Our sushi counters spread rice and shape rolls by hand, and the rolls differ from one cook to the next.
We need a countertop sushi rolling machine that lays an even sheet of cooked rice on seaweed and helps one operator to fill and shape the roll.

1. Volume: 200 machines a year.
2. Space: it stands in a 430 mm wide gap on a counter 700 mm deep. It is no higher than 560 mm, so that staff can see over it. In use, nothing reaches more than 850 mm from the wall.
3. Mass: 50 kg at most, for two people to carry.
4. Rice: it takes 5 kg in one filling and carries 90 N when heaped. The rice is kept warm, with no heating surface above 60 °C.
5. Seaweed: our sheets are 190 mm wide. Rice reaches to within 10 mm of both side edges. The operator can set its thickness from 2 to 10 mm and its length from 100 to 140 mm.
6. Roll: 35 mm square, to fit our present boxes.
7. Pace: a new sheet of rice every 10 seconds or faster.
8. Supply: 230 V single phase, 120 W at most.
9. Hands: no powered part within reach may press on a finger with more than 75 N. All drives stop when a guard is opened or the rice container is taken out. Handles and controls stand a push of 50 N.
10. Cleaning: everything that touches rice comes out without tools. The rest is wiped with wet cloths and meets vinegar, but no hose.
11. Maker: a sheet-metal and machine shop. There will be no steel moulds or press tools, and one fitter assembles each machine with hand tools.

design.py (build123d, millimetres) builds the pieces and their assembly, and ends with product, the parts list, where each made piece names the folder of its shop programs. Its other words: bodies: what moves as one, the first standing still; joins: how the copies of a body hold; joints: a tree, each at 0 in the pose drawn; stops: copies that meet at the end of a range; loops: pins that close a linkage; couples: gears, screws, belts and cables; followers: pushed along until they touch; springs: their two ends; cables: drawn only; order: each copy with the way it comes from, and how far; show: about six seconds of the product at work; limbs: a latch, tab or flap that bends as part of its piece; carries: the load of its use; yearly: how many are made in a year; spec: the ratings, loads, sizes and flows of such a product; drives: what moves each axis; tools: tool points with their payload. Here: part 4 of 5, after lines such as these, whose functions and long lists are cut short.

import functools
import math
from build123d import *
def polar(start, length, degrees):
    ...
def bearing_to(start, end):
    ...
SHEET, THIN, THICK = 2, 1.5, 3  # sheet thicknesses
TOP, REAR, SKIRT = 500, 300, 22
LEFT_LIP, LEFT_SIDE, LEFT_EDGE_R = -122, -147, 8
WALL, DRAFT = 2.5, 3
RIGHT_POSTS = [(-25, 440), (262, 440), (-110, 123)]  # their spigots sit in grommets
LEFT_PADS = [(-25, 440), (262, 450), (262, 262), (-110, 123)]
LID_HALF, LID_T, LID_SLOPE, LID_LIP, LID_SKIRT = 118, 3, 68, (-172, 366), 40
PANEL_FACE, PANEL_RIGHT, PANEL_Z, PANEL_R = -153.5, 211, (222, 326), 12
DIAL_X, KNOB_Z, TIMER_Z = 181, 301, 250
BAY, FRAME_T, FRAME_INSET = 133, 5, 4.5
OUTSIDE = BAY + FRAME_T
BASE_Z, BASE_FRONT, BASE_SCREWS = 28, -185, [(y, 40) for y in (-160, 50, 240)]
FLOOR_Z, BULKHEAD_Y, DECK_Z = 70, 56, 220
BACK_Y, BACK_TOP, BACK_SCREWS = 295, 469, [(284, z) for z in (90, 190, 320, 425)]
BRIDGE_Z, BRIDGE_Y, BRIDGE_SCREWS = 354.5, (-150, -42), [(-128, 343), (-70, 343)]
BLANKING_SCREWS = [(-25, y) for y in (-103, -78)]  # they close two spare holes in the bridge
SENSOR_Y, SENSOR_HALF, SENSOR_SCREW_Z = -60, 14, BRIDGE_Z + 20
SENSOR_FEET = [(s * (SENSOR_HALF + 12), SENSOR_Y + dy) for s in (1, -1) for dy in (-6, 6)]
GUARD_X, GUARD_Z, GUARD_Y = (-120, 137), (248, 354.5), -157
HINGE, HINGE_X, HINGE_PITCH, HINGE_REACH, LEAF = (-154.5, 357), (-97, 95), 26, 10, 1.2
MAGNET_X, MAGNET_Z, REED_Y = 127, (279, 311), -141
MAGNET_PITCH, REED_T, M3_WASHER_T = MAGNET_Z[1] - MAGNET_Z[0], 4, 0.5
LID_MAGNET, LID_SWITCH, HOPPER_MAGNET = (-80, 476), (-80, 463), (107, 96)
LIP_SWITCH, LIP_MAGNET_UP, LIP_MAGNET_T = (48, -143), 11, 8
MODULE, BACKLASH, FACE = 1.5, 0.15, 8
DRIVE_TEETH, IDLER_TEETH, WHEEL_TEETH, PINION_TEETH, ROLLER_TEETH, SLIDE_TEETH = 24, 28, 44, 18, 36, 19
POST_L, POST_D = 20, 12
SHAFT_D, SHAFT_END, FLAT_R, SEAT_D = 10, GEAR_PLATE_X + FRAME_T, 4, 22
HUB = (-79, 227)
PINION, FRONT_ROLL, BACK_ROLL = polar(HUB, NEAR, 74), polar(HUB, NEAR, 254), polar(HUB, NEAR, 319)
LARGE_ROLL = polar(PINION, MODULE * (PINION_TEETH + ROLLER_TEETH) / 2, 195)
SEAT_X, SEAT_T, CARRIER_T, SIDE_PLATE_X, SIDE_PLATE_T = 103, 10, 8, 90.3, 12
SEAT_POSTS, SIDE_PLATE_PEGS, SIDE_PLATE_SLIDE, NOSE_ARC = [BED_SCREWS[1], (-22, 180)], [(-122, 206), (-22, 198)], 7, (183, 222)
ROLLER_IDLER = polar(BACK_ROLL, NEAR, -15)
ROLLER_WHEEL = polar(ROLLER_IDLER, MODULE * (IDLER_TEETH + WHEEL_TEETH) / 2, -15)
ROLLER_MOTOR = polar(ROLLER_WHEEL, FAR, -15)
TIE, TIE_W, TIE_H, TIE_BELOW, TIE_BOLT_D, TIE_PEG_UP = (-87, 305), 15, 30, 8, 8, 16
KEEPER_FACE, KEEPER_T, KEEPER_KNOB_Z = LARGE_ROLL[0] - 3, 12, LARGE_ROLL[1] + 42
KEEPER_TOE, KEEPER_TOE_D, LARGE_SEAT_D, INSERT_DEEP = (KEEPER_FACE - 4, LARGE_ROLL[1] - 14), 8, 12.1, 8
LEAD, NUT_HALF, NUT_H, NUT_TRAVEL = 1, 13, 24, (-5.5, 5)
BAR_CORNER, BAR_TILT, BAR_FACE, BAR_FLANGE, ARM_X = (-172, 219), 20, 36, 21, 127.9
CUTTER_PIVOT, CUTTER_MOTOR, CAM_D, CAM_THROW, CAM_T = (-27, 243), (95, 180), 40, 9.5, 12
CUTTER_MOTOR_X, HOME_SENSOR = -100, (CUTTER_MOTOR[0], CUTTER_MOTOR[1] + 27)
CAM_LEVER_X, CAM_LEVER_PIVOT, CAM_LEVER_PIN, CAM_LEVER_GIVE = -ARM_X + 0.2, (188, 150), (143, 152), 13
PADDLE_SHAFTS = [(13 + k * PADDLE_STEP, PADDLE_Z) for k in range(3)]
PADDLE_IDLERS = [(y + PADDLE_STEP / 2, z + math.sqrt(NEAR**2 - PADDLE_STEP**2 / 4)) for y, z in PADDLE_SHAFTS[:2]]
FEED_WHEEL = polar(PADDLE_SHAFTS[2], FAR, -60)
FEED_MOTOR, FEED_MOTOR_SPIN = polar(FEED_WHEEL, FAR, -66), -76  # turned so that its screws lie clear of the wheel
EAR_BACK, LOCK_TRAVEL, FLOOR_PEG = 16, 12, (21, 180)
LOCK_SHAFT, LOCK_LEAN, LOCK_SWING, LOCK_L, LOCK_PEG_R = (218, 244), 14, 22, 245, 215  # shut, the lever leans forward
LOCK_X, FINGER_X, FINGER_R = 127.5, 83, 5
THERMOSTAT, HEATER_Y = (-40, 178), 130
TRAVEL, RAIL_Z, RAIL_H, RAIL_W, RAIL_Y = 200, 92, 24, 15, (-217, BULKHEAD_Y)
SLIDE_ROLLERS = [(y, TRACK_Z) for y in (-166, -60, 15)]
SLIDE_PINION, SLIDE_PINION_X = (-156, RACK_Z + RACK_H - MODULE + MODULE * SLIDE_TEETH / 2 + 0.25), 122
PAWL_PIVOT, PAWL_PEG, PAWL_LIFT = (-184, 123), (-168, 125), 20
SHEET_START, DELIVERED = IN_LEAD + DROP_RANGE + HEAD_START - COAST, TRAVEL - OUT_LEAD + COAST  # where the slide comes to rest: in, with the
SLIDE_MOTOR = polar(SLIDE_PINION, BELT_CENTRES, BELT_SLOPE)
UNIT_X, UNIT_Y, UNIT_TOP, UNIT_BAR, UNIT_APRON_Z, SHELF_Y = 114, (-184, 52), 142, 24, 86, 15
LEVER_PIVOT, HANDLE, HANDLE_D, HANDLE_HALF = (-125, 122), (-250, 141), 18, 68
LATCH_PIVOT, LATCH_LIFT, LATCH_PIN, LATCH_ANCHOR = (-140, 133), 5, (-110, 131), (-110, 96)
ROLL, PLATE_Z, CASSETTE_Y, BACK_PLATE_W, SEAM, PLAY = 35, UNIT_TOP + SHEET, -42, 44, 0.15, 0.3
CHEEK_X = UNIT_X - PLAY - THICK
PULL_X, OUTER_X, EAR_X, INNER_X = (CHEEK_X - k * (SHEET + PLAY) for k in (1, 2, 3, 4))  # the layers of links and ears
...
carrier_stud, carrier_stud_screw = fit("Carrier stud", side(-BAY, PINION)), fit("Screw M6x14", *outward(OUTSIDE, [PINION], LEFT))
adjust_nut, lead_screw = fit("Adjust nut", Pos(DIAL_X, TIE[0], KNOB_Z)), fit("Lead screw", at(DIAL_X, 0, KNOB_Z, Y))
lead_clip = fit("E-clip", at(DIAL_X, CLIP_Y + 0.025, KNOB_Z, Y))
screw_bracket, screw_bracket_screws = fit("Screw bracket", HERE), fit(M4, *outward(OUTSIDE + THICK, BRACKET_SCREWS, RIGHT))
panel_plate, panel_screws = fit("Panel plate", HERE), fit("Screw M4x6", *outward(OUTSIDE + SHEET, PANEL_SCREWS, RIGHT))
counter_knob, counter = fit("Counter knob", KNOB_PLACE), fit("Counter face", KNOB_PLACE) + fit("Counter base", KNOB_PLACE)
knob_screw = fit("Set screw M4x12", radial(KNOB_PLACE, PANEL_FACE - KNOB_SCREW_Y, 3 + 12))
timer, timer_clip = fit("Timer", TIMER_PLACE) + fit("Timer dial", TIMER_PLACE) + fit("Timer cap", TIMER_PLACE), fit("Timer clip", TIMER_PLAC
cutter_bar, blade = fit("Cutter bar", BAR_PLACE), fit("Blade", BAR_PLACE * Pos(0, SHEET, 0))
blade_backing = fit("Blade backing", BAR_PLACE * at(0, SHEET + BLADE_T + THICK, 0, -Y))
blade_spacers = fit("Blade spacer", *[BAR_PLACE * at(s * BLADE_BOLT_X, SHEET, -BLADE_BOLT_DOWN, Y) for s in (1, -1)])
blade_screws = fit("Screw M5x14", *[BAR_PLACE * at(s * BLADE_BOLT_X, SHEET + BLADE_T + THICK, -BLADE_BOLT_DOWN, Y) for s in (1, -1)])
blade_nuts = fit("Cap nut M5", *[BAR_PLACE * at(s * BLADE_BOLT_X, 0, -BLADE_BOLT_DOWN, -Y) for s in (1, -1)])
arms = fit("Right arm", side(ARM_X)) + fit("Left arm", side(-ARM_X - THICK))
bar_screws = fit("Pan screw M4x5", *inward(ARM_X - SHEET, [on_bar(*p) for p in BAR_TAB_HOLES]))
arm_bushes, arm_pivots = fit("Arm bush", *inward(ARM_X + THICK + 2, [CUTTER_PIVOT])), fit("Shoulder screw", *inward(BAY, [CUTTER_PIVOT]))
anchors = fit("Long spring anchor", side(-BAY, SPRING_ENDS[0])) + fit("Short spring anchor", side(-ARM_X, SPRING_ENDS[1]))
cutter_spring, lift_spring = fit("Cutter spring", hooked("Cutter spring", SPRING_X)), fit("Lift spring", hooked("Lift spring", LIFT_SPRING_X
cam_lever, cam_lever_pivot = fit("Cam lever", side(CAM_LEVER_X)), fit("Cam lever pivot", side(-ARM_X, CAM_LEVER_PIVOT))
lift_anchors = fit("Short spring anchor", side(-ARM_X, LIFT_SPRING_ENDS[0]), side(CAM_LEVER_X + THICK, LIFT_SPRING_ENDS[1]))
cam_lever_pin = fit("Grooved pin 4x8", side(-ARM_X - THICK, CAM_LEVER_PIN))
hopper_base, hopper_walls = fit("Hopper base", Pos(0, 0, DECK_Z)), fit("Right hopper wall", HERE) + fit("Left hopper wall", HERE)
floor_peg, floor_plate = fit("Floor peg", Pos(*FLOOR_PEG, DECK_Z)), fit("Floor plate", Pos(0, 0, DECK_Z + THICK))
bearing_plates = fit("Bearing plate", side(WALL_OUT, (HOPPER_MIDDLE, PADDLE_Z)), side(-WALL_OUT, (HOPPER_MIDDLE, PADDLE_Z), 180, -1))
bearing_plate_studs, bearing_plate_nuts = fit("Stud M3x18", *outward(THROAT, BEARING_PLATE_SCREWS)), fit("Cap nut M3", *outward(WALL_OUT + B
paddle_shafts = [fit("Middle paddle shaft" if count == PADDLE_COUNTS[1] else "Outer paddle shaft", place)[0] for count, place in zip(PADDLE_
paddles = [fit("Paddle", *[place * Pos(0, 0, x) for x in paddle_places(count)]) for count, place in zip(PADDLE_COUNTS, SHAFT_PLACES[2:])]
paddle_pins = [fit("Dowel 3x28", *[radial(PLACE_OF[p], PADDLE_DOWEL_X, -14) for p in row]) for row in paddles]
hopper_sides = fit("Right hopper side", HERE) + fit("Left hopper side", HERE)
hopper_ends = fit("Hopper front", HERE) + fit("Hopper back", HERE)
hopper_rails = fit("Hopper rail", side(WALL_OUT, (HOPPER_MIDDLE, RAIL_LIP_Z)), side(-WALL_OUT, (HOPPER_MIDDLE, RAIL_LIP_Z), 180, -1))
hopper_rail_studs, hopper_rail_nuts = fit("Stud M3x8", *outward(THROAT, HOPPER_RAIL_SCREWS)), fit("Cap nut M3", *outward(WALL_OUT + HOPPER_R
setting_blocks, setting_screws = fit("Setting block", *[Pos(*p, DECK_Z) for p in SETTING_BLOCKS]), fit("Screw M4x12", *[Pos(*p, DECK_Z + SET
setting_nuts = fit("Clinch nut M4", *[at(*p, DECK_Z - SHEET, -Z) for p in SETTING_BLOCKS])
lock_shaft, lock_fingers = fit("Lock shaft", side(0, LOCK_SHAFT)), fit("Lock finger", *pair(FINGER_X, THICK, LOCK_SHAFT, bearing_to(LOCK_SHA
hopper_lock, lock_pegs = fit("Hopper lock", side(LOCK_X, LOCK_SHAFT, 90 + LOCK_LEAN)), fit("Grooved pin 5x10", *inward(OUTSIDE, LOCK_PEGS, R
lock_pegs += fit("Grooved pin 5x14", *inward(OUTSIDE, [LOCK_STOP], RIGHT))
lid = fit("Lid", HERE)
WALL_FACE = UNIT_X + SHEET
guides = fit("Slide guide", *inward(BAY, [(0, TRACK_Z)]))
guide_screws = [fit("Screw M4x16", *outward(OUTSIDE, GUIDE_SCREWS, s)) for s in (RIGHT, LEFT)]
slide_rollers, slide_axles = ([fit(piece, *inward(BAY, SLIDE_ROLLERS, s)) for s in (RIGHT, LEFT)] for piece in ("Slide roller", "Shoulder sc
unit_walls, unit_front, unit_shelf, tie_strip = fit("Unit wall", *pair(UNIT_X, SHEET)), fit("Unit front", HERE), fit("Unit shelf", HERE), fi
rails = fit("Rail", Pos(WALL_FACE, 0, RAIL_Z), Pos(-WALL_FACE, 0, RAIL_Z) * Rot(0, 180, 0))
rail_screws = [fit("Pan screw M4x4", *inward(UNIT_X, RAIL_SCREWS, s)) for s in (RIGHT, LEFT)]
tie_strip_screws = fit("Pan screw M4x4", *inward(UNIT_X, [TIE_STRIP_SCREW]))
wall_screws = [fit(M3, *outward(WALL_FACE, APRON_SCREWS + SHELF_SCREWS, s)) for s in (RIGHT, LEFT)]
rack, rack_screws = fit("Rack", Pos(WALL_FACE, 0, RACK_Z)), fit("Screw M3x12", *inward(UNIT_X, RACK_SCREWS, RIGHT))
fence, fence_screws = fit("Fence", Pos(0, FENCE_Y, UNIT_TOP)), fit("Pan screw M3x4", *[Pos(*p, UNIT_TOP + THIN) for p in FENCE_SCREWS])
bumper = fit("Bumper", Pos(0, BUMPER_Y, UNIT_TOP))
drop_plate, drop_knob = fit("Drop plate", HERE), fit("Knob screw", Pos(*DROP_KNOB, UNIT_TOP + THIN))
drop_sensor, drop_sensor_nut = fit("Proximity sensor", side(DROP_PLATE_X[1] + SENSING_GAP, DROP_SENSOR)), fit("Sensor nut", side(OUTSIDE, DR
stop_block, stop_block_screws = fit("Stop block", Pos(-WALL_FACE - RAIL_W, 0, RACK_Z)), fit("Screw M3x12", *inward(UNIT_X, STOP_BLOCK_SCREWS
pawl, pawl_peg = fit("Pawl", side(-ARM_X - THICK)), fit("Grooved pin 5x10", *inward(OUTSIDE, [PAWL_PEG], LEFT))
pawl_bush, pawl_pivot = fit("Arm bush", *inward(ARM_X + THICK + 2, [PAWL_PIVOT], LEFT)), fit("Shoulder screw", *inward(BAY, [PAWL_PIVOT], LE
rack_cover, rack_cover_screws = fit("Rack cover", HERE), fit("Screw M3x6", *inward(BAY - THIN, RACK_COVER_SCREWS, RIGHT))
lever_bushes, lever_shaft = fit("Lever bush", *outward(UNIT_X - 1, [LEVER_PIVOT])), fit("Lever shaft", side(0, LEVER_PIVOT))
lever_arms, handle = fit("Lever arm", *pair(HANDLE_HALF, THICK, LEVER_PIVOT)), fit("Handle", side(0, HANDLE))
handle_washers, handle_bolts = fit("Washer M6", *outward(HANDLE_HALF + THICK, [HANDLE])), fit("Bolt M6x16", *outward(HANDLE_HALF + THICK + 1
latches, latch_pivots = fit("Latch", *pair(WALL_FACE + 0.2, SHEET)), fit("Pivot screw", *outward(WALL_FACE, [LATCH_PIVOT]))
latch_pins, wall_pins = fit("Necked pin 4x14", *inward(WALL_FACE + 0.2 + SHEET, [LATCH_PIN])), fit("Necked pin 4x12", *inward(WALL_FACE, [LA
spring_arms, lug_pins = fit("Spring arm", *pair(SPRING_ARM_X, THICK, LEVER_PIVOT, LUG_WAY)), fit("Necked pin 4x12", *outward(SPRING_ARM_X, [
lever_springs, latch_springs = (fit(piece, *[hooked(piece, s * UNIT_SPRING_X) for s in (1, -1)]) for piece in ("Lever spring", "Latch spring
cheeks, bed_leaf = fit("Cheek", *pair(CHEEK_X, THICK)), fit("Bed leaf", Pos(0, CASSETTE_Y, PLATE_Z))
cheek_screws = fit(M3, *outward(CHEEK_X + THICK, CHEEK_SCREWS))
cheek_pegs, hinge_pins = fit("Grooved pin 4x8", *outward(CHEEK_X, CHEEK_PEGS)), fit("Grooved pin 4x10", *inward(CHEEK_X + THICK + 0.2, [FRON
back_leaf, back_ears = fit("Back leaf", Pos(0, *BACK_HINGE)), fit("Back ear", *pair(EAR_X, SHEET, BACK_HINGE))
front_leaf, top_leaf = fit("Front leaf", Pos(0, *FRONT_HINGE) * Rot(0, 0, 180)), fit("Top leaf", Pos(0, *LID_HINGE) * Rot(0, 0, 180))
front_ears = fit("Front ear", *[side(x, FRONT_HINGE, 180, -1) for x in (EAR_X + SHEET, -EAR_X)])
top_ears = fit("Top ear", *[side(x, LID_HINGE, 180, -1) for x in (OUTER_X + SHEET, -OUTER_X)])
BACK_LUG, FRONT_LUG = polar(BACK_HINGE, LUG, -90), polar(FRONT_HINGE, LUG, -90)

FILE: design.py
back_links, front_links = (fit("Lift link", *pair(x, SHEET, lug, bearing_to(lug, ROD))) for x, lug in ((OUTER_X, BACK_LUG), (INNER_X, FRONT_LUG)))
pull_links = fit("Pull link", *pair(PULL_X, SHEET, PULL_FROM, bearing_to(PULL_FROM, PULL_TO)))
back_lug_screws, front_lug_screws = fit("Pivot screw", *outward(EAR_X + SHEET, [BACK_LUG])), fit("Pivot screw", *inward(EAR_X, [FRONT_LUG]))
top_hinge_screws, horn_screws = fit("Pivot screw", *outward(EAR_X + SHEET, [LID_HINGE])), fit("Pivot screw", *outward(OUTER_X + SHEET, [PULL_TO]))
anchor_screws = fit("Pivot screw", *inward(CHEEK_X, [PULL_FROM]))
lift_rod, rod_clips = fit("Lift rod", side(0, ROD)), fit("E-clip", *pair(CLIP_X + 0.025, 0.7, ROD, 90))
lift_roller = fit("Lift roller", side(0, ROD))
nori_stops = fit("Nori stop", *[Pos(s * NORI_HALF, CASSETTE_Y, PLATE_Z) * Rot(0, 0, 90 - 90 * s) for s in (1, -1)])
nori_studs, nori_nuts = (fit(piece, *[at(s * x, CASSETTE_Y + dy, z, -Z) for s in (1, -1) for x, dy in STOP_STUDS]) for piece, z in (("Stud M3x6", PLATE_Z + THIN), ("Cap nut M3", PLATE_Z - SHEET)))

# Front cover and sensors
GUARD_FACE = GUARD_Y - LID_T
front_cover = fit("Front cover", at(0, GUARD_Y, 0, -Y))
fixed_leaves, moving_leaves = (fit(piece, *[Pos(x, *HINGE) for x in HINGE_X]) for piece in ("Hinge", "Hinge flap"))
leaf_screws = fit(M3, *[Pos(*p, BRIDGE_Z + LEAF) for p in LEAF_SCREWS])
guard_screws = fit("Countersunk screw M3x8", *[at(x, GUARD_FACE, z, -Y) for x, z in GUARD_SCREWS])
guard_nuts = fit("Nut M3", *[at(x, GUARD_Y + LEAF, z, Y) for x, z in GUARD_SCREWS])
MAGNET_MIDDLE = sum(MAGNET_Z) / 2
magnet = fit("Switch magnet", at(MAGNET_X, GUARD_Y, MAGNET_MIDDLE, -Y))
magnet_washers, magnet_nuts = (fit(piece, *[at(MAGNET_X, y, z, -Y) for z in MAGNET_Z]) for piece, y in (("Washer M3", GUARD_FACE), ("Cap nut M3", GUARD_FACE - M3_WASHER_T)))
reed, reed_screws = fit("Cover switch", side(BAY, (REED_Y, MAGNET_MIDDLE), 0, -1)), fit("Screw M3x8", *inward(BAY - REED_T, [(REED_Y, z) for z in MAGNET_Z], RIGHT))
lid_magnet, lid_magnet_nuts = fit("Switch magnet", at(LID_MAGNET[0], REAR - LID_T, LID_MAGNET[1], Y) * Rot(0, 0, 90)), fit("Cap nut M3", *[at(x, REAR, z, Y) for x, z in LID_MAGNET_STUDS])
lid_switch = fit("Cover switch", at(LID_SWITCH[0], BACK_Y - SHEET, LID_SWITCH[1], -Y) * Rot(0, 0, 90))
lid_switch_screws = fit("Screw M3x6", *[at(x, BACK_Y - SHEET - REED_T, z, -Y) for x, z in LID_SWITCH_SCREWS])
lip_magnet, lip_magnet_screws = fit("Lip magnet", Location(LIP_SEAT.offset(-LID_T))), fit("Countersunk screw M3x8", *[Location(LIP_SEAT) * Pos(*p) for p in LIP_MAGNET_SCREWS])
lip_switch, lip_switch_screws = fit("Cover switch", Pos(*LIP_SWITCH, BRIDGE_Z) * Rot(0, 0, 90)), fit("Screw M3x6", *[Pos(*p, BRIDGE_Z + REED_T) for p in LIP_SWITCH_SCREWS])
blanking_screws = fit(M3, *[Pos(*p, BRIDGE_Z) for p in BLANKING_SCREWS])
hopper_magnet, hopper_switch = fit("Hopper magnet", Pos(*HOPPER_MAGNET, DECK_Z + THICK)), fit("Cover switch", at(*HOPPER_MAGNET, DECK_Z - SHEET, -Z))
hopper_magnet_studs, hopper_switch_studs = (fit("Stud M3x10", *[at(*p, DECK_Z, way) for p in HOPPER_MAGNET_STUDS]) for way in (Z, -Z))
hopper_magnet_nuts = fit("Cap nut M3", *[Pos(*p, DECK_Z + THICK + REED_T) for p in HOPPER_MAGNET_STUDS])
hopper_switch_nuts = fit("Nut M3", *[at(*p, DECK_Z - SHEET - REED_T, -Z) for p in HOPPER_MAGNET_STUDS])
rice_sensor = fit("Rice sensor", Pos(0, SENSOR_Y, BRIDGE_Z))
sensor_brackets = fit("Sensor bracket", *[Pos(s * SENSOR_HALF, SENSOR_Y, BRIDGE_Z) * Rot(0, 0, 90 - 90 * s) for s in (1, -1)])
sensor_screws, sensor_foot_screws = fit("Screw M3x8", *outward(SENSOR_HALF + SHEET, [(SENSOR_Y, SENSOR_SCREW_Z)])), fit(M3, *[Pos(*p, BRIDGE_Z + SHEET) for p in SENSOR_FEET])

# Electrics
transformer = fit("Transformer", Pos(*TRANSFORMER, BASE_Z + SHEET))
transformer_screws = fit("Screw M4x6", *[Pos(*p, BASE_Z + 2 * SHEET) for p in TRANSFORMER_SCREWS])
transformer_nuts = fit("Clinch nut M4", *[at(*p, BASE_Z, -Z) for p in TRANSFORMER_SCREWS])
EARTH_SEATS = [Location(Plane(point, x_dir=tail, z_dir=way)) for point, tail, way in (  # base pan, back panel, deck, right frame
    ((*EARTH_STUD, BASE_Z + SHEET), Y, Z), ((BACK_EARTH[0], BACK_Y - SHEET, BACK_EARTH[1]), -Z, -Y), ((*DECK_EARTH, DECK_Z - SHEET), Y, -Z), ((BAY, *FRAME_EARTH), Z, -X))]
earth_studs = fit("Stud M4x8", *[seat * Pos(0, 0, -SHEET) for seat in EARTH_SEATS[:3]])
earth_terminals, earth_washers = fit("Earth terminal", *EARTH_SEATS), fit("Toothed washer", *[seat * Pos(0, 0, 0.8) for seat in EARTH_SEATS])
earth_fasteners = fit("Nut M4", *[seat * Pos(0, 0, 1.3) for seat in EARTH_SEATS[:3]]) + fit("Screw M4x6", EARTH_SEATS[3] * Pos(0, 0, 1.3))
heater = fit("Heater", Pos(0, HEATER_Y, DECK_Z - SHEET - 1.5))
thermostat = fit("Thermostat", at(*THERMOSTAT, DECK_Z - SHEET - 1.5, -Z))
inlet, inlet_screws = fit("Inlet", at(INLET[0], BACK_Y, INLET[1], Y)), fit("Screw M3x6", *[at(x, BACK_Y + 3, z, Y) for x, z in beside(INLET, 20)])
protector, protector_cap = (fit(piece, at(PROTECTOR[0], BACK_Y, PROTECTOR[1], Y)) for piece in ("Circuit protector", "Protector cap"))
standoffs, relay_board = fit("Standoff", *outward(OUTSIDE, BOARD_POSTS, RIGHT)), fit("Relay board", side(OUTSIDE + STANDOFF_L, BOARD))
board_screws = fit("Screw M3x6", *outward(OUTSIDE + STANDOFF_L + BOARD_T, BOARD_POSTS, RIGHT))
devices = fit("Speed controller", side(OUTSIDE, CONTROLLER)) + fit("Power supply", side(OUTSIDE, SUPPLY))
devices += fit("Capacitor", *[side(OUTSIDE, p) for p in CAPACITORS])
device_screws = fit("Screw M4x6", *outward(OUTSIDE + SHEET, DEVICE_SCREWS, RIGHT))
grommets = [fit("Grommet" if d > 10 else "Small grommet", side(BAY, p))[0] for p, d in GROMMETS]

# Covers and the controls in the right one
right_cover, left_cover = fit("Right cover", HERE), fit("Left cover", HERE)
cover_posts, cover_pads = fit("Cover post", *outward(OUTSIDE, RIGHT_POSTS, RIGHT)), fit("Cover pad", *outward(OUTSIDE, LEFT_PADS, LEFT))
post_grommets = fit("Small grommet", *outward(BAY, RIGHT_POSTS, RIGHT))
cover_brackets = fit("Cover bracket", *[side(OUTSIDE, place, way) for place, way in COVER_BRACKETS])
cover_bracket_screws = fit("Screw M4x6", *outward(OUTSIDE + SHEET, COVER_BRACKET_SCREWS, RIGHT))
cover_socket, cover_plug = (fit(piece, side(OUTSIDE, COVER_SOCKET, 90)) for piece in ("Cover socket", "Cover plug"))
cover_socket_screws = fit("Screw M4x6", *outward(OUTSIDE + SHEET, COVER_SOCKET_SCREWS, RIGHT))
right_cover_screws, left_cover_screws = fit(M4, *map(Location, COVER_SEATS)), fit("Countersunk screw M3x14", *outward(-LEFT_SIDE, LEFT_PADS, LEFT))
potentiometer, pot_nut = fit("Potentiometer", Location(DENSITY_SEAT)), fit("Potentiometer nut", Location(DENSITY_SEAT))
density_knob = fit("Density knob", Location(DENSITY_SEAT)) + fit("Density knob cap", Location(DENSITY_SEAT.offset(17)))
start_button, stop_button = (fit(f"{piece} button", Location(seat)) + fit(f"{piece} button cap", Location(seat)) for piece, seat in (("Start", START_SEAT), ("Stop", STOP_SEAT)))
button_nuts = fit("Start button nut", Location(START_SEAT.offset(-WALL - 5))) + fit("Stop button nut", Location(STOP_SEAT.offset(-WALL - 5)))
rockers = [fit(f"{piece} switch", Location(seat)) + fit(f"{piece} rocker", Location(seat)) for piece, seat in zip(("Cutter", "Warmer", "Power"), ROCKER_SEATS)]

# ---------------------------------------------------------------- pieces

STAINLESS, ALUMINIUM, ACETAL = "stainless steel 304", "aluminium 6061-T6", "acetal (POM)"
BRIGHT, DARK, NONSTICK, WHITE, BLACK = "stainless steel", "#3c3d40 paint", "#3a3a3c paint", "#f1f0ea plastic", "black plastic"
MADE = [  # material, finish, pieces
    ("ABS", "#ecebe0 plastic", "Right cover, Left cover, Cover post, Cover pad"),
    ("PET", "#2b2324 clear plastic", "Lid, Front cover"),
    ("aluminium 5052-H32", "#eceae4 paint", "Panel plate"),
    ("aluminium 5052-H32", "aluminium", "Screw bracket, Motor bracket"),
    (ALUMINIUM, "#1d1d1f paint", "Right frame, Left frame"),
    (ALUMINIUM, "aluminium", "Gear plate, Post, Tie bar"),
    (ALUMINIUM, "#66686a paint", "Handle"),
    (STAINLESS, DARK, "Floor, Bridge, Unit wall, Unit front, Unit shelf, Fence, Rack cover"),
    (STAINLESS, "#55575a paint", "Cutter bar"),
    (STAINLESS, NONSTICK, "Bed plate, Right arm, Left arm, Hopper base, Right hopper wall, Left hopper wall, Right hopper side, Left hopper side, Hopper front, Hopper back, Outer paddle shaft, Middle paddle shaft, Paddle crank, Lever arm, Lever shaft, Spring arm, "
                          "Cheek, Bed leaf, Back leaf, Front leaf, Top leaf, Back ear, Front ear, Top ear, Lift link, Pull link"),
    (STAINLESS, "chrome", "Lift rod"),
    (STAINLESS, BRIGHT, "Base pan, Ledge, Deck, Back panel, Waste tray, Tray side, Sensor bracket, Crank, Small shaft, Large shaft, Hopper lock, Lock shaft, Lock finger, Tie strip, Latch, Pawl, Nori stop, Blade backing, Cover bracket, Cam lever, Cutter spring, Lift spring, Lever spring, Latch spring"),
    ("stainless steel 303", BRIGHT, "Idler stud, Driver, Paddle driver, Pinion shaft, Slide shaft, Roller gear, Carrier stud, Adjust pin, Lead screw, Setting block, Slide pinion"),
    ("steel C45", "blackened steel", "Drive gear, Idler, Idler wheel"),
    ("stainless steel 430", BRIGHT, "Cam vane, Drop plate, Rail"),
    ("phosphor bronze", "bronze", "Idler bush, Roller pinion"),
    ("brass C360", "brass", "Cam"),
    ("HDPE", WHITE, "Large roller, Small roller"),
    ("PP", WHITE, "Side plate, Floor plate"),
    ("PTFE", WHITE, "Blade"),
    (ACETAL, WHITE, "Paddle, Bearing plate, Hopper rail, Slide guide, Slide roller, Adjust nut, Lift roller"),
    (ACETAL, BLACK, "Roller seat, Carrier, Fixing plate, Rack, Pinion shroud, Stop block"),
    ("FR4", "green", "Relay board"),
    ("foam", "black rubber", "Deck seal"),
]
PIECES = {name: {"folder": name.lower().replace(" ", "_"), "material": material, "finish": finish} for material, finish, names in MADE for name in names.split(", ")}
STANDARDS = {"Screw": "ISO7380", "Pan screw": "ISO7045", "Set screw": "ISO4026", "Countersunk screw": "ISO10642", "Bolt": "ISO4017", "Nut": "ISO4032", "Cap nut": "DIN1587", "Washer": "ISO7089", "Dowel": "ISO2338",
             "Clinch nut": "CLINCH", "Stud": "STUD"}
HARDENED = "stainless steel 420"  # self-clinching parts must be harder than the 304 sheet
PIECES |= {name: {"bought": f"{STANDARDS[kind]} {size}", "finish": BRIGHT, "material": HARDENED if kind in ("Clinch nut", "Stud") else STAINLESS}
           for name in PLACES for kind, _, size in [name.rpartition(" ")] if kind in STANDARDS and size[-1].isdigit()}


PIECES["Insert M4x6"] = {"bought": "INSERT M4x6", "finish": "brass", "material": "brass"}
# Set screws, and all screws and nuts of moving parts, are put in with food-grade threadlocker.


def thread(male, d, start, end, pitch=None):
    point = lambda p: list(p) if isinstance(p, tuple) else [0, 0, p]
    return {"male": male, "d": d, "pitch": pitch or {3: 0.5, 4: 0.7, 5: 0.8, 6: 1, 10: 1.5}[d], "from": point(start), "to": point(end)}


def buy(name, sold_as, finish, grams, *threads, material=None, **more):
    PIECES[name] = {"bought": sold_as, "finish": finish, "grams": grams, **({"material": material} if material else {}), **({"threads": list(threads)} if threads else {}), **more}


for name, flange, sold_as, grams in [("Feed", 70, "speed-control gear motor 100 V 15 W 1:75, 70 mm flange, thermally protected", 1650),
                                     ("Roller", 70, "reversible gear motor 100 V 15 W 1:50 with friction brake, 70 mm flange, thermally protected", 1650),
                                     ("Slide", 60, "reversible gear motor 100 V 6 W 1:36 with friction brake, 60 mm flange, thermally protected", 1050),
                                     ("Cutter", 60, "reversible gear motor 100 V 6 W 1:60 with friction brake, 60 mm flange, thermally protected", 1050)]:
    buy(f"{name} motor", sold_as, "#8d9296 paint", grams, *[thread(False, GEARHEADS[flange][5], (*p, 0), (*p, -12)) for p in motor_screws((0, 0), flange, 0)], material="aluminium")
    buy(f"{name} motor shaft", sold_as, "steel", 30 if flange > 60 else 19, material="steel")
for name, grams in (("Bearing", 8), ("Bearing inner ring", 3)):
    buy(name, "flanged ball bearing F6900-2RS 10 x 22 x 6, stainless", BRIGHT, grams, material=STAINLESS)
buy("Pulley", f"timing pulley HTD 5M, 20 teeth, 9 wide, bore {SHAFT_D}", "aluminium", 25, thread(False, 3, (10, 0, PULLEY_SCREW), (SHAFT_D / 2, 0, PULLEY_SCREW)), material="aluminium")
buy("Motor pulley", "timing pulley HTD 5M, 20 teeth, 9 wide, bore 8, with friction slip clutch set to 0.85 N m", "steel", 90, thread(False, 3, (10, 0, CLUTCH_SCREW), (4, 0, CLUTCH_SCREW)), material="steel")
buy("Belt", "timing belt HTD 600-5M-9", "black rubber", 22, material="rubber")
buy("Foot", "levelling foot M10, 50 mm, stainless with rubber pad", BRIGHT, 95, thread(True, 10, 16, 44), material=STAINLESS)
buy("Shoulder screw", "low-head shoulder screw 8 x 8, M6, stainless", BRIGHT, 7, thread(True, 6, 0, -5), material=STAINLESS)
buy("Pivot screw", "low-head shoulder screw 4 x 2.5, M3, hardened stainless", BRIGHT, 1, thread(True, 3, 0, -2), material=HARDENED)
buy("Cam lever pivot", "low-head shoulder screw 5 x 3.5, M4, hardened stainless", BRIGHT, 2, thread(True, 4, 0, -THICK), material=HARDENED)
buy("Tie bolt", "shoulder screw ISO 7379 8 x 16, M6, stainless", BRIGHT, 13, thread(True, 6, -2, -11), material=STAINLESS)
buy("Knob screw", "knurled knob screw M4 x 8 with a 10 mm collar", BLACK, 4, thread(True, 4, 0, -8), material=STAINLESS)
buy("Fixing knob", "captive knurled knob screw M4 x 18 with a waisted shank", BLACK, 5, thread(True, 4, -KEEPER_T + 1, -KEEPER_T - 6), material=STAINLESS)
buy("Arm bush", "flanged plain bush 8 x 12 x 7.5, bronze", "bronze", 5, material="phosphor bronze")
buy("Lever bush", "flanged plain bush 8 x 10 x 3, food-grade plastic", WHITE, 0.3, material=ACETAL)
buy("Long spring anchor", "spring anchor post M4 x 20, stainless", BRIGHT, 4, thread(True, 4, 0, -FRAME_T), material=STAINLESS)
buy("Short spring anchor", "spring anchor post M4 x 15, stainless", BRIGHT, 3, thread(True, 4, 0, -THICK), material=STAINLESS)

for size, grams, hard in (("4x8", 0.8, False), ("4x10", 1, True), ("5x10", 1.5, False), ("5x14", 2.1, True), ("5x20", 3, False)):  # the grooves are not drawn
    buy(f"Grooved pin {size}", f"half-length grooved pin ISO 8745 {size}, {'hardened ' * hard}stainless", BRIGHT, grams, material=HARDENED if hard else STAINLESS)
buy("Floor peg", "self-clinching pilot pin 4 x 8, hardened stainless", BRIGHT, 1, material=HARDENED)
for size, grams in (("4x12", 1.1), ("4x14", 1.3)):
    buy(f"Necked pin {size}", f"grooved pin with neck DIN 1469 C {size}, stainless", BRIGHT, grams, material=STAINLESS)
buy("Blade spacer", "spacer sleeve 5.3 x 8 x 4, stainless", BRIGHT, 1, material=STAINLESS)
PIECES["E-clip"] = {"bought": "DIN6799 5", "finish": BRIGHT, "material": STAINLESS}
buy("Bumper", "round bumper 10 x 5 with M3 stud", BLACK, 1, thread(True, 3, 0, -4))
for name in ("Hinge", "Hinge flap"):
    buy(name, "butt hinge 38 x 32, stainless", BRIGHT, 7, material=STAINLESS)
buy("Switch magnet", "coded magnet for a safety switch, with two M3 studs", BLACK, 12, *[thread(True, 3, (0, s * MAGNET_PITCH / 2, 0), (0, s * MAGNET_PITCH / 2, LID_T + 3)) for s in (-1, 1)])
buy("Lip magnet", "coded magnet for a safety switch, with two M3 threads", BLACK, 12, *[thread(False, 3, (*p, 0), (*p, 1 - LIP_MAGNET_T)) for p in LIP_MAGNET_SCREWS])
buy("Cover switch", "magnetic safety switch 24 V 0.5 A, IP67", BLACK, 8)
buy("Hopper magnet", "flat coded magnet for a safety switch, IP69K", BLACK, 10)
buy("Rice sensor", "diffuse photoelectric sensor 24 V, red light, IP67", "#c9c2bc plastic", 40,
    *[thread(False, 3, (s * SENSOR_HALF, 0, SENSOR_SCREW_Z - BRIDGE_Z), (s * (SENSOR_HALF - 7), 0, SENSOR_SCREW_Z - BRIDGE_Z)) for s in (1, -1)])
buy("Proximity sensor", "inductive proximity sensor M8, 24 V NPN, 4 mm range", "chrome", 15, thread(True, 8, 0, 34, 1))
PIECES["Sensor nut"] = {"bought": "ISO4035 M8x1", "finish": BRIGHT}
buy("Counter knob", "control knob with four-digit position counter and torque pin, bore 8", "#c23a2c plastic", 35, thread(False, 4, (19, 0, PANEL_FACE - KNOB_SCREW_Y), (4, 0, PANEL_FACE - KNOB_SCREW_Y)))
for name, grams in (("Counter face", 10), ("Counter base", 3)):
    buy(name, PIECES["Counter knob"]["bought"], BLACK, grams)
for name, finish, grams in (("Timer", "#c9c5b4 plastic", 90), ("Timer dial", "#25272c plastic", 5), ("Timer cap", "clear", 8)):
    buy(name, "analogue timer 48 x 48, 24 V, 0.1 to 6 s, with clear cap", finish, grams)
buy("Timer clip", "mounting clip for a 48 x 48 timer", BLACK, 6)
buy("Potentiometer", "potentiometer 20 kOhm, 24 mm, 6 mm shaft", "steel", 25, thread(True, 10, -WALL, 4, 0.75))
buy("Potentiometer nut", "panel nut M10 x 0.75", "steel", 2, thread(False, 10, 0, 2, 0.75))
for name, finish, grams in (("Density knob", BLACK, 6), ("Density knob cap", "aluminium", 1)):
    buy(name, "fluted push-on knob 27 mm, knurled 6 mm bore", finish, grams)
for name, d, sold_as, colour in (("Start", 22, "mushroom push button 22 mm, 40 mm head, 1 NO, 24 V 3 A", "#12965a plastic"), ("Stop", 16, "emergency stop button 16 mm, twist release, 2 NC, 24 V 3 A", "#e5302f plastic")):
    buy(f"{name} button", sold_as, BLACK, 30, thread(True, d, 0, -14, 1))
    buy(f"{name} button cap", sold_as, colour, 8)
    buy(f"{name} button nut", f"panel nut M{d} x 1", BLACK, 2, thread(False, d, 0, 5, 1))
for name, sold_as, colour in (("Cutter", "white", "#ecece4 plastic"), ("Warmer", "red", "#7d0f18 plastic"), ("Power", "amber, two-pole", "#e08a1e plastic")):
    buy(f"{name} switch", f"snap-in rocker switch 250 V 10 A, {sold_as}", BLACK, 9)
    buy(f"{name} rocker", f"snap-in rocker switch 250 V 10 A, {sold_as}", colour, 2)
buy("Inlet", "mains inlet IEC 60320 C14, 250 V 10 A, with surge varistor", BLACK, 15)
for name in ("Cover socket", "Cover plug"):
    buy(name, "keyed and latching 6-way connector 250 V 10 A, flange socket and plug", WHITE, 9)
buy("Circuit protector", "resettable thermal circuit breaker (fuse) 250 V 1 A", BLACK, 15, thread(True, 12, -SHEET, 6, 1))
buy("Protector cap", "sealing cap nut M12 x 1 for a circuit breaker", "black rubber", 3, thread(False, 12, 0, 6.5, 1))
buy("Transformer", "isolating transformer 230 V to 100 V, 150 VA, with thermal fuse", "#4b4f54 paint", 3000, material="steel")
buy("Speed controller", "speed controller for a 100 V 15 W induction motor", "#d5d2c6 plastic", 160)
buy("Power supply", "enclosed power supply 100 V AC to 24 V DC, 15 W", "aluminium", 130)
buy("Toothed washer", "toothed lock washer DIN 6798 A 4.3, stainless", BRIGHT, 0.1, material=STAINLESS)
buy("Capacitor", "motor run capacitor 250 V AC, 3.5 to 6 uF", BLACK, 22)
buy("Heater", "self-adhesive silicone heater mat 100 V 30 W with thermal fuse", "#b5482f rubber", 45, material="silicone")
buy("Thermostat", "bimetal thermostat 50 C, 250 V 10 A", BLACK, 6)
buy("Earth terminal", "ring terminal M4, 1.5 mm2", "brass", 1, material="copper")
buy("Standoff", "hexagon standoff M3 x 8, male and female", "brass", 2, thread(True, 3, 0, -FRAME_T), thread(False, 3, STANDOFF_L, 2), material="brass")
buy("Grommet", "rubber grommet for a 20 mm hole", "black rubber", 2, material="rubber")
buy("Small grommet", "rubber grommet for a 10 mm hole", "black rubber", 1, material="rubber")
for name, size, grams in (("Notch seal", "6 x 3", 1), ("Front seal", "6 x 3", 1), ("Rear seal", "6 x 3", 2), ("Front lap seal", "5 x 2", 1), ("Rear lap seal", "5 x 2", 1)):
    buy(name, f"self-adhesive closed-cell EPDM foam tape {size}", "black rubber", grams, material="foam")
for name in ("Right deck bead", "Left deck bead", "Panel bead"):
    buy(name, "food-grade silicone sealant, laid as a bead", "black rubber", 1, material="silicone")
PIECES["Tie bar"]["threads"] = [thread(False, 6, s * (SEAT_X - TIE_SOCKET - 1), s * (SEAT_X - TIE_THREAD)) for s in (1, -1)]
PIECES["Adjust pin"]["threads"] = [thread(True, 6, *PIN_THREAD)]
PIECES["Lead screw"]["threads"] = [thread(True, 8, *LEAD_THREAD, LEAD)]
PIECES["Adjust nut"]["threads"] = [thread(False, 8, (0, -NUT_HALF, 0), (0, NUT_HALF, 0), LEAD)]

# ---------------------------------------------------------------- what moves

BODIES, JOINTS, COUPLES, FOLLOWERS, JOINS = {"frame": base_pan}, [], [], [], []


def hinge(name, place, copies, on="frame", x=0, way=1, **more):
    """A body that turns about an axis along x."""
    BODIES[name] = copies
    JOINTS.append({"name": name, "type": "hinge", "on": on, "moves": name, "at": [x, *place], "axis": [way, 0, 0], **more})


def slide(name, point, axis, copies, on="frame", **more):
    BODIES[name] = copies
    JOINTS.append({"name": name, "type": "slide", "on": on, "moves": name, "at": list(point), "axis": list(axis), **more})


def join(kind, firsts, seconds):
    """Joins copies in pairs, or each of firsts to the one second."""
    JOINS.extend([a, b, kind] for a, b in zip(firsts, seconds * len(firsts) if len(seconds) == 1 else seconds))


AXLES = {PINION: "roller pinion", FRONT_ROLL: "front roller driver", BACK_ROLL: "back roller driver", ROLLER_MOTOR: "rollers", FEED_MOTOR: "feed",
         **dict(zip(PADDLE_SHAFTS, ("front paddle driver", "middle paddle driver", "back paddle driver"))), SLIDE_PINION: "slide pinion",
         **dict(zip(IDLER_STUDS, ("centre idler", "roller idler", "front paddle idler", "back paddle idler", "roller wheel", "feed wheel")))}
GEAR_OF = {**dict(zip(GEARED, drive_gears)), **dict(zip(IDLER_STUDS, idlers))}
ON_AXLE = {PINION: pinion_shaft + roller_pinion + pinion_screws[:1], **{p: [d, pin] for p, d, pin in zip(DRIVEN, drivers, crank_pins)}, ROLLER_MOTOR: roller_output, FEED_MOTOR: feed_output,
           SLIDE_PINION: slide_shaft + slide_pinion + pinion_screws[1:] + pulleys[:1] + pulley_screws[:1], **{p: [g, b] for p, g, b in zip(IDLER_STUDS, idlers, idler_bushes)}}
for axle, name in AXLES.items():
    geared = [pieces[GEARED.index(axle)] for pieces in (drive_gears, gear_screws, second_screws) if axle in GEARED]
    rings = [pieces[BEARING_SEATS.index(axle)] for pieces in (frame_rings, plate_rings) if axle in BEARING_SEATS]
    hinge(name, axle, ON_AXLE[axle] + geared + rings, x=OUTSIDE + POST_L / 2)
for train in ([ROLLER_MOTOR, ROLLER_WHEEL, ROLLER_IDLER, BACK_ROLL, HUB, FRONT_ROLL], [HUB, PINION],
              [FEED_MOTOR, FEED_WHEEL, PADDLE_SHAFTS[2], PADDLE_IDLERS[1], PADDLE_SHAFTS[1], PADDLE_IDLERS[0], PADDLE_SHAFTS[0]]):
    COUPLES += [{"follows": AXLES[b], "drive": AXLES[a], "ratio": -TEETH[a] / TEETH[b], "between": [GEAR_OF[b], GEAR_OF[a]]} for a, b in zip(train, train[1:])]

CRANKED = ["front roller", "back roller", "front paddles", "middle paddles", "back paddles"]
ON_CRANK = [*map(list, zip(small_shafts, small_rollers, small_pins)), *([shaft, *row, *pins] for shaft, row, pins in zip(paddle_shafts, paddles, paddle_pins))]
for name, axle, crank, pin, turning in zip(CRANKED, DRIVEN, cranks, crank_pins, ON_CRANK):
    hinge(name, axle, [*turning, crank])
    FOLLOWERS.append({"joint": name, "between": [crank, pin], "pushed": True})

hinge("carriers", PINION, carriers + fixing_plates + fixing_knobs + fixing_inserts + tie_bar + tie_pegs + tie_screw + adjust_pin)
hinge("large roller", LARGE_ROLL, large_shaft + large_roller + large_pin + roller_gear + roller_gear_screws, on="carriers")
FOLLOWERS.append({"joint": "large roller", "between": roller_gear + roller_pinion, "pushed": True})  # 1:2; its gear also rolls round the pinion as the carriers swing
BODIES["thickness"] = lead_screw + lead_clip + counter_knob + knob_screw
JOINTS.append({"name": "thickness", "type": "hinge", "on": "frame", "moves": "thickness", "at": [DIAL_X, PANEL_FACE, KNOB_Z], "axis": [0, 1, 0], "range": [360 * t / LEAD for t in NUT_TRAVEL]})
slide("adjust nut", (DIAL_X, TIE[0], KNOB_Z), Y, adjust_nut, range=list(NUT_TRAVEL))
COUPLES.append({"follows": "adjust nut", "drive": "thickness", "ratio": LEAD / 360, "between": adjust_nut + lead_screw, "left": True})

hinge("cutter cam", CUTTER_MOTOR, cutter_output + cam + cam_screw + cam_vane + vane_screws, x=CUTTER_MOTOR_X, way=-1)  # its underside runs toward the front, so its drag helps the lift
hinge("cutter", CUTTER_PIVOT, cutter_bar + blade + blade_backing + blade_spacers + blade_screws + blade_nuts + arms + bar_screws + arm_bushes + anchors[1:]
      + cam_lever_pivot + cam_lever_pin + lift_anchors[:1] + lift_spring, way=-1, range=[0, 9])
hinge("cam lever", CAM_LEVER_PIVOT, cam_lever + lift_anchors[1:], on="cutter", x=CAM_LEVER_X + THICK / 2, range=[0, CAM_LEVER_GIVE])
FOLLOWERS.append({"joint": "cutter", "between": cam_lever + cam, "toward": -1})
hinge("front cover", HINGE, front_cover + moving_leaves + guard_screws + guard_nuts + magnet + magnet_washers + magnet_nuts, way=-1, range=[0, 91], holds_by="hand")
hinge("hopper lock", LOCK_SHAFT, lock_shaft + lock_fingers + hopper_lock, way=-1, range=[0, LOCK_SWING], after={"lock catch": 1}, holds_by=hopper_lock + lock_pegs[:1])
LIMBS = [{"name": "lock catch", "of": hopper_lock[0], "box": [[12, -12, -12], [LOCK_L + 1, 12, THICK + 1]], "at": [LOCK_X + THICK / 2, *polar(LOCK_SHAFT, 12, 90 + LOCK_LEAN)],
          "axis": [0, *polar((0, 0), 1, 180 + LOCK_LEAN)], "range": [0, 1]}]

slide("slide", (0, UNIT_Y[0], RAIL_Z), -Y, unit_walls + unit_front + unit_shelf + tie_strip + rails + rail_screws[0] + rail_screws[1] + tie_strip_screws + wall_screws[0] + wall_screws[1] + rack + rack_screws
      + fence + fence_screws + bumper + drop_plate + drop_knob + stop_block + stop_block_screws + wall_pins + lever_springs + latch_springs
      + lever_bushes + latch_pivots + cheeks + bed_leaf + cheek_screws + cheek_pegs + hinge_pins + anchor_screws + nori_stops + nori_studs + nori_nuts, range=[0, TRAVEL])
hinge("pawl", PAWL_PIVOT, pawl + pawl_bush, x=-ARM_X, range=[0, PAWL_LIFT])
hinge("slide motor", SLIDE_MOTOR, slide_output + pulleys[1:] + pulley_screws[1:], x=BAY)
COUPLES += [{"follows": "slide pinion", "drive": "slide", "ratio": -360 / (math.pi * MODULE * SLIDE_TEETH), "between": slide_pinion + rack},
            {"follows": "slide motor", "drive": "slide pinion", "between": pulleys[::-1], "belt": belt[0]}]
for word, row, s in zip(("right", "left"), slide_rollers, (1, -1)):
    for k, (wheel, place) in enumerate(zip(row, SLIDE_ROLLERS)):
        hinge(f"{word} slide roller {k + 1}", place, [wheel], x=s * (BAY - 4))
hinge("lever", LEVER_PIVOT, lever_shaft + lever_arms + spring_arms + lug_pins + handle + handle_washers + handle_bolts, on="slide", range=[0, LEVER_SWING], after={"slide": DELIVERED})
hinge("back plate", BACK_HINGE, back_leaf + back_ears + back_lug_screws, on="slide")
hinge("right back link", BACK_LUG, back_links[:1], on="back plate", x=OUTER_X + 1)
hinge("left back link", BACK_LUG, back_links[1:], on="back plate", x=-OUTER_X - 1)
hinge("lift rod", ROD, lift_rod + lift_roller + rod_clips, on="right back link", x=OUTER_X + 1)  # the roller also turns on the rod
hinge("front plate", FRONT_HINGE, front_leaf + front_ears + front_lug_screws + top_hinge_screws, on="slide", way=-1)
hinge("top plate", LID_HINGE, top_leaf + top_ears + horn_screws, on="front plate", way=-1)
LOOPS = [{"between": ["adjust nut", "carriers"], "type": "slot", "at": [OUTSIDE + 6, *TIE], "axis": [1, 0, 0], "along": [0, 0, 1]},
         {"between": ["lever", "lift rod"], "type": "slot", "at": [HANDLE_HALF + THICK / 2, *ROD], "axis": [1, 0, 0], "along": [0, 1, 0]},
         {"between": ["left back link", "lift rod"], "at": [-OUTER_X - 1, *ROD], "axis": [1, 0, 0]},
         {"between": ["slide", "lift rod"], "type": "slot", "at": [CHEEK_X + THICK / 2, *ROD], "axis": [1, 0, 0], "along": [0, 0, 1]}]
for k, (word, s) in enumerate((("right", 1), ("left", -1))):
    hinge(f"{word} latch", LATCH_PIVOT, [latches[k], latch_pins[k]], on="slide", x=s * (WALL_FACE + 1), range=[0, LATCH_LIFT])
    for name, links, x, pivot, on, far, other in (("front link", front_links, INNER_X, FRONT_LUG, "front plate", ROD, "lift rod"), ("pull link", pull_links, PULL_X, PULL_FROM, "slide", PULL_TO, "top plate")):
        hinge(f"{word} {name}", pivot, [links[k]], on=on, x=s * (x + 1))
        LOOPS.append({"between": [f"{word} {name}", other], "at": [s * (x + 1), *far], "axis": [1, 0, 0]})

join("press", frame_bearings + idler_studs, right_frame)
join("press", plate_bearings, gear_plate)
join("press", idler_bushes, idlers)
join("press", crank_pins, drivers)
join("press", seat_pegs, [seats[k // 2] for k in range(4)])
join("press", tie_pegs, tie_bar)
join("press", fixing_inserts, carriers)  # set in hot
join("press", lock_pegs, right_frame)
join("press", bearing_plate_studs, [hopper_walls[k // 2] for k in range(4)])
join("press", hopper_rail_studs, [hopper_sides[k // 3] for k in range(6)])
for clinched, sheet in ((base_nuts + transformer_nuts + earth_studs[:1], base_pan), (back_nuts + earth_studs[1:2], back_panel), (deck_nuts + setting_nuts + hopper_switch_studs + earth_studs[2:], deck), (bridge_nuts, bridge), (bed_nuts, bed)):
    join("press", clinched, sheet)
join("press", arm_bushes + pawl_bush, arms + pawl)
join("press", pawl_peg + cam_lever_pin, left_frame + arms[1:])
join("press", nori_studs, [nori_stops[k // 2] for k in range(4)])
join("press", latch_pins + lug_pins, latches + spring_arms)
join("press", wall_pins, [unit_walls[k // 2] for k in range(4)])
join("press", lever_bushes, unit_walls)
join("press", cheek_pegs + hinge_pins, [cheeks[k // 2] for k in range(4)] * 2)
join("press", floor_peg + hopper_magnet_studs, hopper_base)
join("press", density_knob[:1], potentiometer)
join("press", small_pins + large_pin, small_shafts + large_shaft)
join("press", small_rollers + large_roller, small_shafts + large_shaft)
for shaft, row, pins in zip(paddle_shafts, paddles, paddle_pins):
    join("press", row + pins, [shaft])
join("weld", cranks, small_shafts + paddle_shafts)  # TIG, like all welds here
join("weld", top_nuts, base_pan)  # so that the feet are set from outside
join("weld", tray_sides, waste_tray)
join("weld", hopper_walls, hopper_base)
join("weld", hopper_walls[:1], hopper_walls[1:])
for end in hopper_ends:
    join("weld", hopper_sides, [end])
join("weld", lever_arms + spring_arms, lever_shaft)
join("weld", lock_fingers + hopper_lock, lock_shaft)
for ears, plate in ((back_ears, back_leaf), (front_ears, front_leaf), (top_ears, top_leaf)):
    join("weld", ears, plate)
join("glue", cover_posts, right_cover)
join("glue", cover_pads, left_cover)
join("glue", heater + deck_seal + deck_beads, deck)
join("glue", notch_seal + edge_seals, right_frame)
join("glue", panel_bead, panel_plate)
join("glue", thermostat, heater)  # with silicone
join("snap", [switch[0] for switch in rockers], right_cover)

join("snap", grommets + post_grommets, right_frame)
join("clamp", timer_clip, timer[:1])
join("rests", waste_tray, floor)
join("rests", floor_plate, hopper_base)
join("rests", [side_plates[k // 2] for k in range(4)], seat_pegs)  # and they hook under them
JOINS += [[lid[0], support, "rests"] for support in hopper_sides + hopper_ends[1:]]

# ---------------------------------------------------------------- order of assembly


def put(names, way, travel=60):
    return [{"put": list(names), "from": [round(v, 4) for v in way], "travel": travel}]


def drive(names, way=1, travel=45):
    """Screws, nuts and pins come in along their own axes; those that point the same way go in together."""
    steps = {}
    for name in names:
        steps.setdefault(tuple(round(way * v, 4) for v in Plane(PLACE_OF[name]).z_dir), []).append(name)
    return [step for axis, together in steps.items() for step in put(together, axis, travel)]


def first(names):
    return [{"put": list(names)}]


def group(name, *steps):
    return [{"group": name, "steps": [step for some in steps for step in some]}]


def each(names, way, travel=60):
    return [step for name in names for step in put([name], way, travel)]


def unit(names, way=1, travel=60):
    """The parts of one bought unit, along its axis."""
    return put(names, Plane(PLACE_OF[names[0]]).z_dir * way, travel)


def path(names, *moves):
    return [{"put": list(names), "path": [list(move) for move in moves]}]


TAIL_STEPS = [drive(cam_lever_pin + anchors[1:] + lift_anchors[:1]), put(cam_lever, X), drive(cam_lever_pivot + lift_anchors[1:]), put(lift_spring, -Z)]


def track_and_arm(k, way):
    """What is screwed to a frame plate from the bay's side."""
    return (put([guides[k]], -way) + drive(guide_screws[k]) + put(slide_rollers[k], -way) + drive(slide_axles[k])
            + group(f"arm {k + 1}", first([arms[k]]), put([arm_bushes[k]], way), *TAIL_STEPS * k) + put([f"@arm {k + 1}"], -way) + drive([arm_pivots[k]]))


def seat(k, way):
    return group(f"seat {k + 1}", first([seats[k]]), put(seat_pegs[2 * k:2 * k + 2], -way))


def earth(k):
    return drive(earth_studs[k:k + 1], -1, 12) + drive(earth_terminals[k:k + 1]) + drive(earth_washers[k:k + 1]) + drive(earth_fasteners[k:k + 1])


ORDER = [
    *first(base_pan), *put(top_nuts, Z), *drive(base_nuts + transformer_nuts, travel=12), *earth(0), *group("feet", first(feet), put(low_nuts, Z)), *put(["@feet"], -Z),
    *put(transformer, Z, 100), *drive(transformer_screws),
    *group("right wall", first(right_frame), put(ledges[:1], -X), drive(ledge_screws[0]), put(idler_studs + lock_pegs + grommets + post_grommets, X), *[put(ring, X) for ring in zip(frame_bearings, frame_rings)],
           *[group(f"driver {k + 1}", first([d]), put([pin], -X)) + put([f"@driver {k + 1}"], -X) for k, (d, pin) in enumerate(zip(drivers, crank_pins))],
           *[put(motor, -X) for motor in (roller_motor + roller_output, feed_motor + feed_output, slide_motor + slide_output)], drive(motor_bolts),
           put(slide_sensors + drop_sensor, X), put(slide_sensor_nuts + drop_sensor_nut, X), put(reed + rack_cover, -X), drive(reed_screws + rack_cover_screws), earth(3), put(notch_seal, Z)),
    *put(["@right wall"], X, 160), *drive(base_screws[0]),
    *group("floor", first(floor), put(ledges[1:], -Z), drive(floor_screws[4:]),
           group("cutter drive", first(motor_bracket), put(cutter_motor + cutter_output, X), drive(cutter_motor_screws), put(home_sensor, X), put(home_nut, -X),
                 group("cam", first(cam), put(cam_vane, X), drive(vane_screws)), put(["@cam"], -X), drive(cam_screw)),
           put(["@cutter drive"], Y), drive(motor_bracket_screws)),
    *put(["@floor"], -X, 280), *drive(floor_screws[:4]), *track_and_arm(0, X),
    *group("deck", first(deck), drive(deck_nuts + setting_nuts, travel=12), earth(2), drive(hopper_switch_studs, -1, 15), put(hopper_switch, -Z), drive(hopper_switch_nuts),
           put(heater, -Z), put(thermostat, -Z), put(setting_blocks, Z), drive(setting_screws), put(deck_seal, Y)),
    *path(["@deck"], (-20, 0, 0), (0, 0, 300)), *drive(deck_screws[0]), *drive(bulkhead_screws),
    *group("lock", first(lock_shaft), put(lock_fingers[:1], X), put(lock_fingers[1:], -X), put(hopper_lock, X)), *path(["@lock"], (-12, 0, 0), (0, 0, 300)),
    *group("bed", first(bed), drive(bed_nuts, travel=12), seat(0, X), put(["@seat 1"], X), seat(1, -X), put(["@seat 2"], -X), drive(bed_screws)),
    *put(seat_posts[:2], -X), *put(["@bed"], -X, 260), *drive(seat_screws[0]), *put(seat_posts[2:], -X),
    *group("left wall", first(left_frame), track_and_arm(1, -X), drive(anchors[:1]), put(carrier_stud, X), drive(carrier_stud_screw),
           put(pawl_peg, -X), group("pawl", first(pawl), put(pawl_bush, -X)), put(["@pawl"], X), drive(pawl_pivot)),
    *put(["@left wall"], -X), *drive(base_screws[1] + deck_screws[1] + seat_screws[1] + ledge_screws[1]), {"put": deck_beads, "in_place": "poured"},
    *group("pinion", first(pinion_shaft), put(roller_pinion, -X), drive(pinion_screws[:1])), *path(["@pinion"], (-62, 0, 0), (0, 0, 300)),
    *group("slide pinion", first(slide_shaft), put(slide_pinion, -X), drive(pinion_screws[1:])), *put(["@slide pinion"], -X), *put(shroud, -X), *drive(shroud_screws),
    *put(drive_gears, X), *drive(gear_screws, travel=12), *drive(second_screws, travel=12), *put(pulleys, X), *drive(pulley_screws),
    {"put": belt, "in_place": "wound"},  # it is slipped over the pulleys with the motor slid forward, and then tensioned
    *[step for k, (gear, bush) in enumerate(zip(idlers, idler_bushes)) for step in group(f"idler {k + 1}", first([gear]), put([bush], -X)) + put([f"@idler {k + 1}"], X)],
    *put(gear_posts, X), *group("gear plate", first(gear_plate), *[put(ring, -X) for ring in zip(plate_bearings, plate_rings)]), *put(["@gear plate"], X), *drive(gear_post_screws),
    *[step for k, s in enumerate((1, -1)) for step in group(f"carrier {k + 1}", first([carriers[k]]), drive([fixing_inserts[k]])) + path([f"@carrier {k + 1}"], (-s * 40, 0, 0), (0, 0, 300))],
    *group("tie bar", first(tie_bar), drive(tie_pegs)), *put(["@tie bar"], Z, 220), *drive(tie_screw + adjust_pin, travel=70), *put(cutter_spring, Z, 200),
    *group("lead screw", first(lead_screw), put(adjust_nut, Y), put(lead_clip, -X, 10)), *put(["@lead screw"], X), *put(panel_plate, -Y), *drive(panel_screws),
    *put(screw_bracket, Y, 20), *drive(screw_bracket_screws), *unit(counter_knob + counter), *drive(knob_screw), *unit(timer, travel=70), *put(timer_clip, Y, 49),
    *put(devices + cover_socket + cover_brackets, X), *drive(device_screws + cover_socket_screws + cover_bracket_screws), *drive(standoffs), *put(relay_board, X), *drive(board_screws),
    *group("back panel", first(back_panel), drive(back_nuts, travel=12), earth(1), put(inlet, Y), drive(inlet_screws), put(protector, -Y), put(protector_cap, Y), put(lid_switch, -Y), drive(lid_switch_screws)),
    *put(["@back panel"], Y), *drive(back_screws),
    *group("bridge", first(bridge), drive(bridge_nuts, travel=12), put(sensor_brackets, Z), drive(sensor_foot_screws), put(rice_sensor, Z), drive(sensor_screws), put(lip_switch, Z), drive(lip_switch_screws + blanking_screws)),
    *put(["@bridge"], Z, 170), *drive(bridge_screws),
    *group("right cover", first(right_cover), put(cover_posts, -X, 120), unit(potentiometer, -1, 30), drive(pot_nut), unit(density_knob), unit(start_button), drive(button_nuts[:1], -1, 27), unit(stop_button), drive(button_nuts[1:], -1, 27), *map(unit, rockers)),
    *[{"put": [seal], "in_place": "wound"} for seal in edge_seals], *put(cover_plug, X, 30), *put(["@right cover"], X, 130), *drive(right_cover_screws, travel=15), {"put": panel_bead, "in_place": "poured"},
    *group("left cover", first(left_cover), put(cover_pads, X)), *put(["@left cover"], -X), *drive(left_cover_screws),
    *group("cutter bar", first(cutter_bar), put(blade, Y), drive(blade_spacers), put(blade_backing, Y), drive(blade_screws), drive(blade_nuts)), *put(["@cutter bar"], -Y),
    *path(bar_screws[:2], (-70, 0, 0), (0, 0, 60), (0, -80, 0)), *path(bar_screws[2:], (70, 0, 0), (0, 0, 60), (0, -80, 0)),
    # From here on come the parts that are taken out for washing
    *[step for k, (y, z) in ((1, BACK_ROLL), (0, FRONT_ROLL))
      for step in group(CRANKED[k], first([small_shafts[k]]), put([cranks[k]], X), drive([small_pins[k]]), put([small_rollers[k]], -X, 230))
      + path([f"@{CRANKED[k]}"], (0, 0, 222 - z), (0, -131 - y, 0), (0, 0, 64), (0, -100, 0))],
    *[step for plate, s in zip(side_plates, (1, -1)) for step in path([plate], (0, -SIDE_PLATE_SLIDE, 0), (0, 0, 32.5), (0, 23, 0), (0, 0, 10), (-5 * s, 0, 0), (0, 97, 0), (0, 0, 300))],
    *group("large roller", first(large_shaft), drive(large_pin), put(large_roller, -X, 230), put(roller_gear, X), drive(roller_gear_screws)),
    *path(["@large roller"], (0, -15, 0), (0, -8, 12), (0, -20, 6), (0, -100, 0)),
    {**path(fixing_plates, (0, 0, 2.5), (0, -1, 2), (0, -3, 3), (0, -10, 12), (0, -110, 0))[0], "turn": {"at": [0, *KEEPER_TOE], "axis": [1, 0, 0], "angle": 20}}, *drive(fixing_knobs),
    *group("waste tray", first(waste_tray), put(tray_sides[:1], X), put(tray_sides[1:], -X)), *put(["@waste tray"], -Y, 360),
    *group("roll unit",
           group("lever", first(lever_shaft), *[put([lever_arms[k]], s * X) + put([spring_arms[k]], s * X) + put([lug_pins[k]], s * X) for k, s in enumerate((1, -1))]), first(["@lever"]),
           path(unit_front, (0, -110, 31)), put(handle, Z), drive(handle_washers), drive(handle_bolts), put(unit_shelf, Z),
           *[group(f"wall {k + 1}", first([unit_walls[k]]), put([lever_bushes[k], *wall_pins[2 * k:2 * k + 2]], -s * X), put([rails[k]], s * X), drive(rail_screws[k]),
                   put((rack, stop_block)[k], s * X), drive((rack_screws, stop_block_screws)[k]))
             + put([f"@wall {k + 1}"], s * X) + drive(wall_screws[k]) for k, s in enumerate((1, -1))],
           put(tie_strip, -Z), drive(tie_strip_screws), put(fence + drop_plate, Z), drive(fence_screws + bumper + drop_knob),
           group("cassette",
                 *[group(name, first(plate), put(ears[:1], X), put(ears[1:], -X)) for name, plate, ears in (("back plate", back_leaf, back_ears), ("front plate", front_leaf, front_ears), ("top plate", top_leaf, top_ears))],
                 group("bed leaf", first(bed_leaf), *[group(f"nori stop {k + 1}", first([nori_stops[k]]), put(nori_studs[2 * k:2 * k + 2], Z)) + put([f"@nori stop {k + 1}"], Z) for k in range(2)], drive(nori_nuts)),
                 first(["@front plate"]), put(["@top plate"], -Y), drive(top_hinge_screws), put(["@bed leaf"], Y), put(["@back plate"], Y),
                 put(front_links, -Z), drive(front_lug_screws), put(back_links, -Z), drive(back_lug_screws), put(lift_roller, -Z), put(lift_rod, X, 240), put(rod_clips, -Z),
                 *[group(f"cheek {k + 1}", first([cheeks[k]]), put(cheek_pegs[2 * k:2 * k + 2], s * X), put(hinge_pins[2 * k:2 * k + 2], -s * X), put([pull_links[k]], -s * X), drive([anchor_screws[k]]))
                   + put([f"@cheek {k + 1}"], s * X) for k, s in enumerate((1, -1))],
                 drive(cheek_screws + horn_screws)),
           path(["@cassette"], (0, BAYONET, 0), (0, 0, 80)),
           *[group(f"latch {k + 1}", first([latches[k]]), put([latch_pins[k]], -s * X)) + put([f"@latch {k + 1}"], s * X) for k, s in enumerate((1, -1))], drive(latch_pivots),
           put(lever_springs + latch_springs, -Z)),
    *put(["@roll unit"], -Y, 360),  # the stop block lifts the pawl, and the rack rolls into its pinion
    *group("hopper", first(hopper_base), each(hopper_walls, Z), put(floor_peg + hopper_magnet_studs, -Z), put(floor_plate, Z, 80), put(hopper_magnet, Z), drive(hopper_magnet_nuts),
           drive(bearing_plate_studs, -1, 25), put(bearing_plates[:1], X), put(bearing_plates[1:], -X), drive(bearing_plate_nuts),
           *[group(name, first([shaft]), put([crank], X), *[drive([pin]) + put([paddle], -X, 220) for pin, paddle in zip(pins[::-1], row[::-1])]) + put([f"@{name}"], Z, 110)
             for name, shaft, crank, row, pins in zip(CRANKED[2:], paddle_shafts, cranks[2:], paddles, paddle_pins)],
           group("upper hopper", first(hopper_ends), put(hopper_sides[:1], X), put(hopper_sides[1:], -X), drive(hopper_rail_studs, -1, 12),
                 put(hopper_rails[:1], X), put(hopper_rails[1:], -X), drive(hopper_rail_nuts)), put(["@upper hopper"], Y, 280)),
    *path(["@hopper"], (0, LOCK_TRAVEL, 0), (0, 0, 290)),  # with the lock swung open
    *group("front cover", first(front_cover), *[put(leaves, Y) for leaves in zip(fixed_leaves, moving_leaves)], drive(guard_screws), drive(guard_nuts), put(magnet, Y), drive(magnet_washers), drive(magnet_nuts)),
    *put(["@front cover"], -Y), *drive(leaf_screws), *group("lid", first(lid), put(lid_magnet, -Y), drive(lid_magnet_nuts), unit(lip_magnet, -1, 30), drive(lip_magnet_screws)), *put(["@lid"], Z, 150),
]

# ---------------------------------------------------------------- harness


def on(copy, x, y, z):
    """A point of a fitted copy, given in the piece's own frame."""
    return tuple((PLACE_OF[copy] * Pos(x, y, z)).position)


def lead(d, finish, *corners):
    """A cable in straight runs, with a bend of 3.6 diameters at each corner."""
    points = [Vector(c) for c in corners]
    ways = [(b - a).normalized() for a, b in zip(points, points[1:])]
    through = [(points[0], ways[0])]
    for corner, before, after in zip(points[1:], ways, ways[1:]):
        back = max(3.6 * d * math.tan(math.radians(before.get_angle(after)) / 2), d)
        through += [(corner - before * back, before), (corner + after * back, after)]
    through.append((points[-1], ways[-1]))
    return {"d": d, "finish": f"{finish} rubber", "through": [["frame", [round(v, 2) for v in p], [round(v, 3) for v in way]] for p, way in through]}


def cores(finishes, *corners):
    """Single cores side by side along one way."""
    points, leads = [Vector(c) for c in corners], []
    for k, finish in enumerate(finishes):
        shift = Vector(1.8, 1.8, 1.8) * (k - (len(finishes) - 1) / 2)
        way = [p + shift for p in points]
        for end, inner in ((0, 1), (-1, -2)):
            along_it = (points[inner] - points[end]).normalized()
            way[end] -= along_it * shift.dot(along_it)
        leads.append(lead(1.6, finish, *way))
    return leads


def layer(x, *places):
    """Corners of a run in the right housing, at one distance from the frame."""
    return [(x, *p) for p in places]
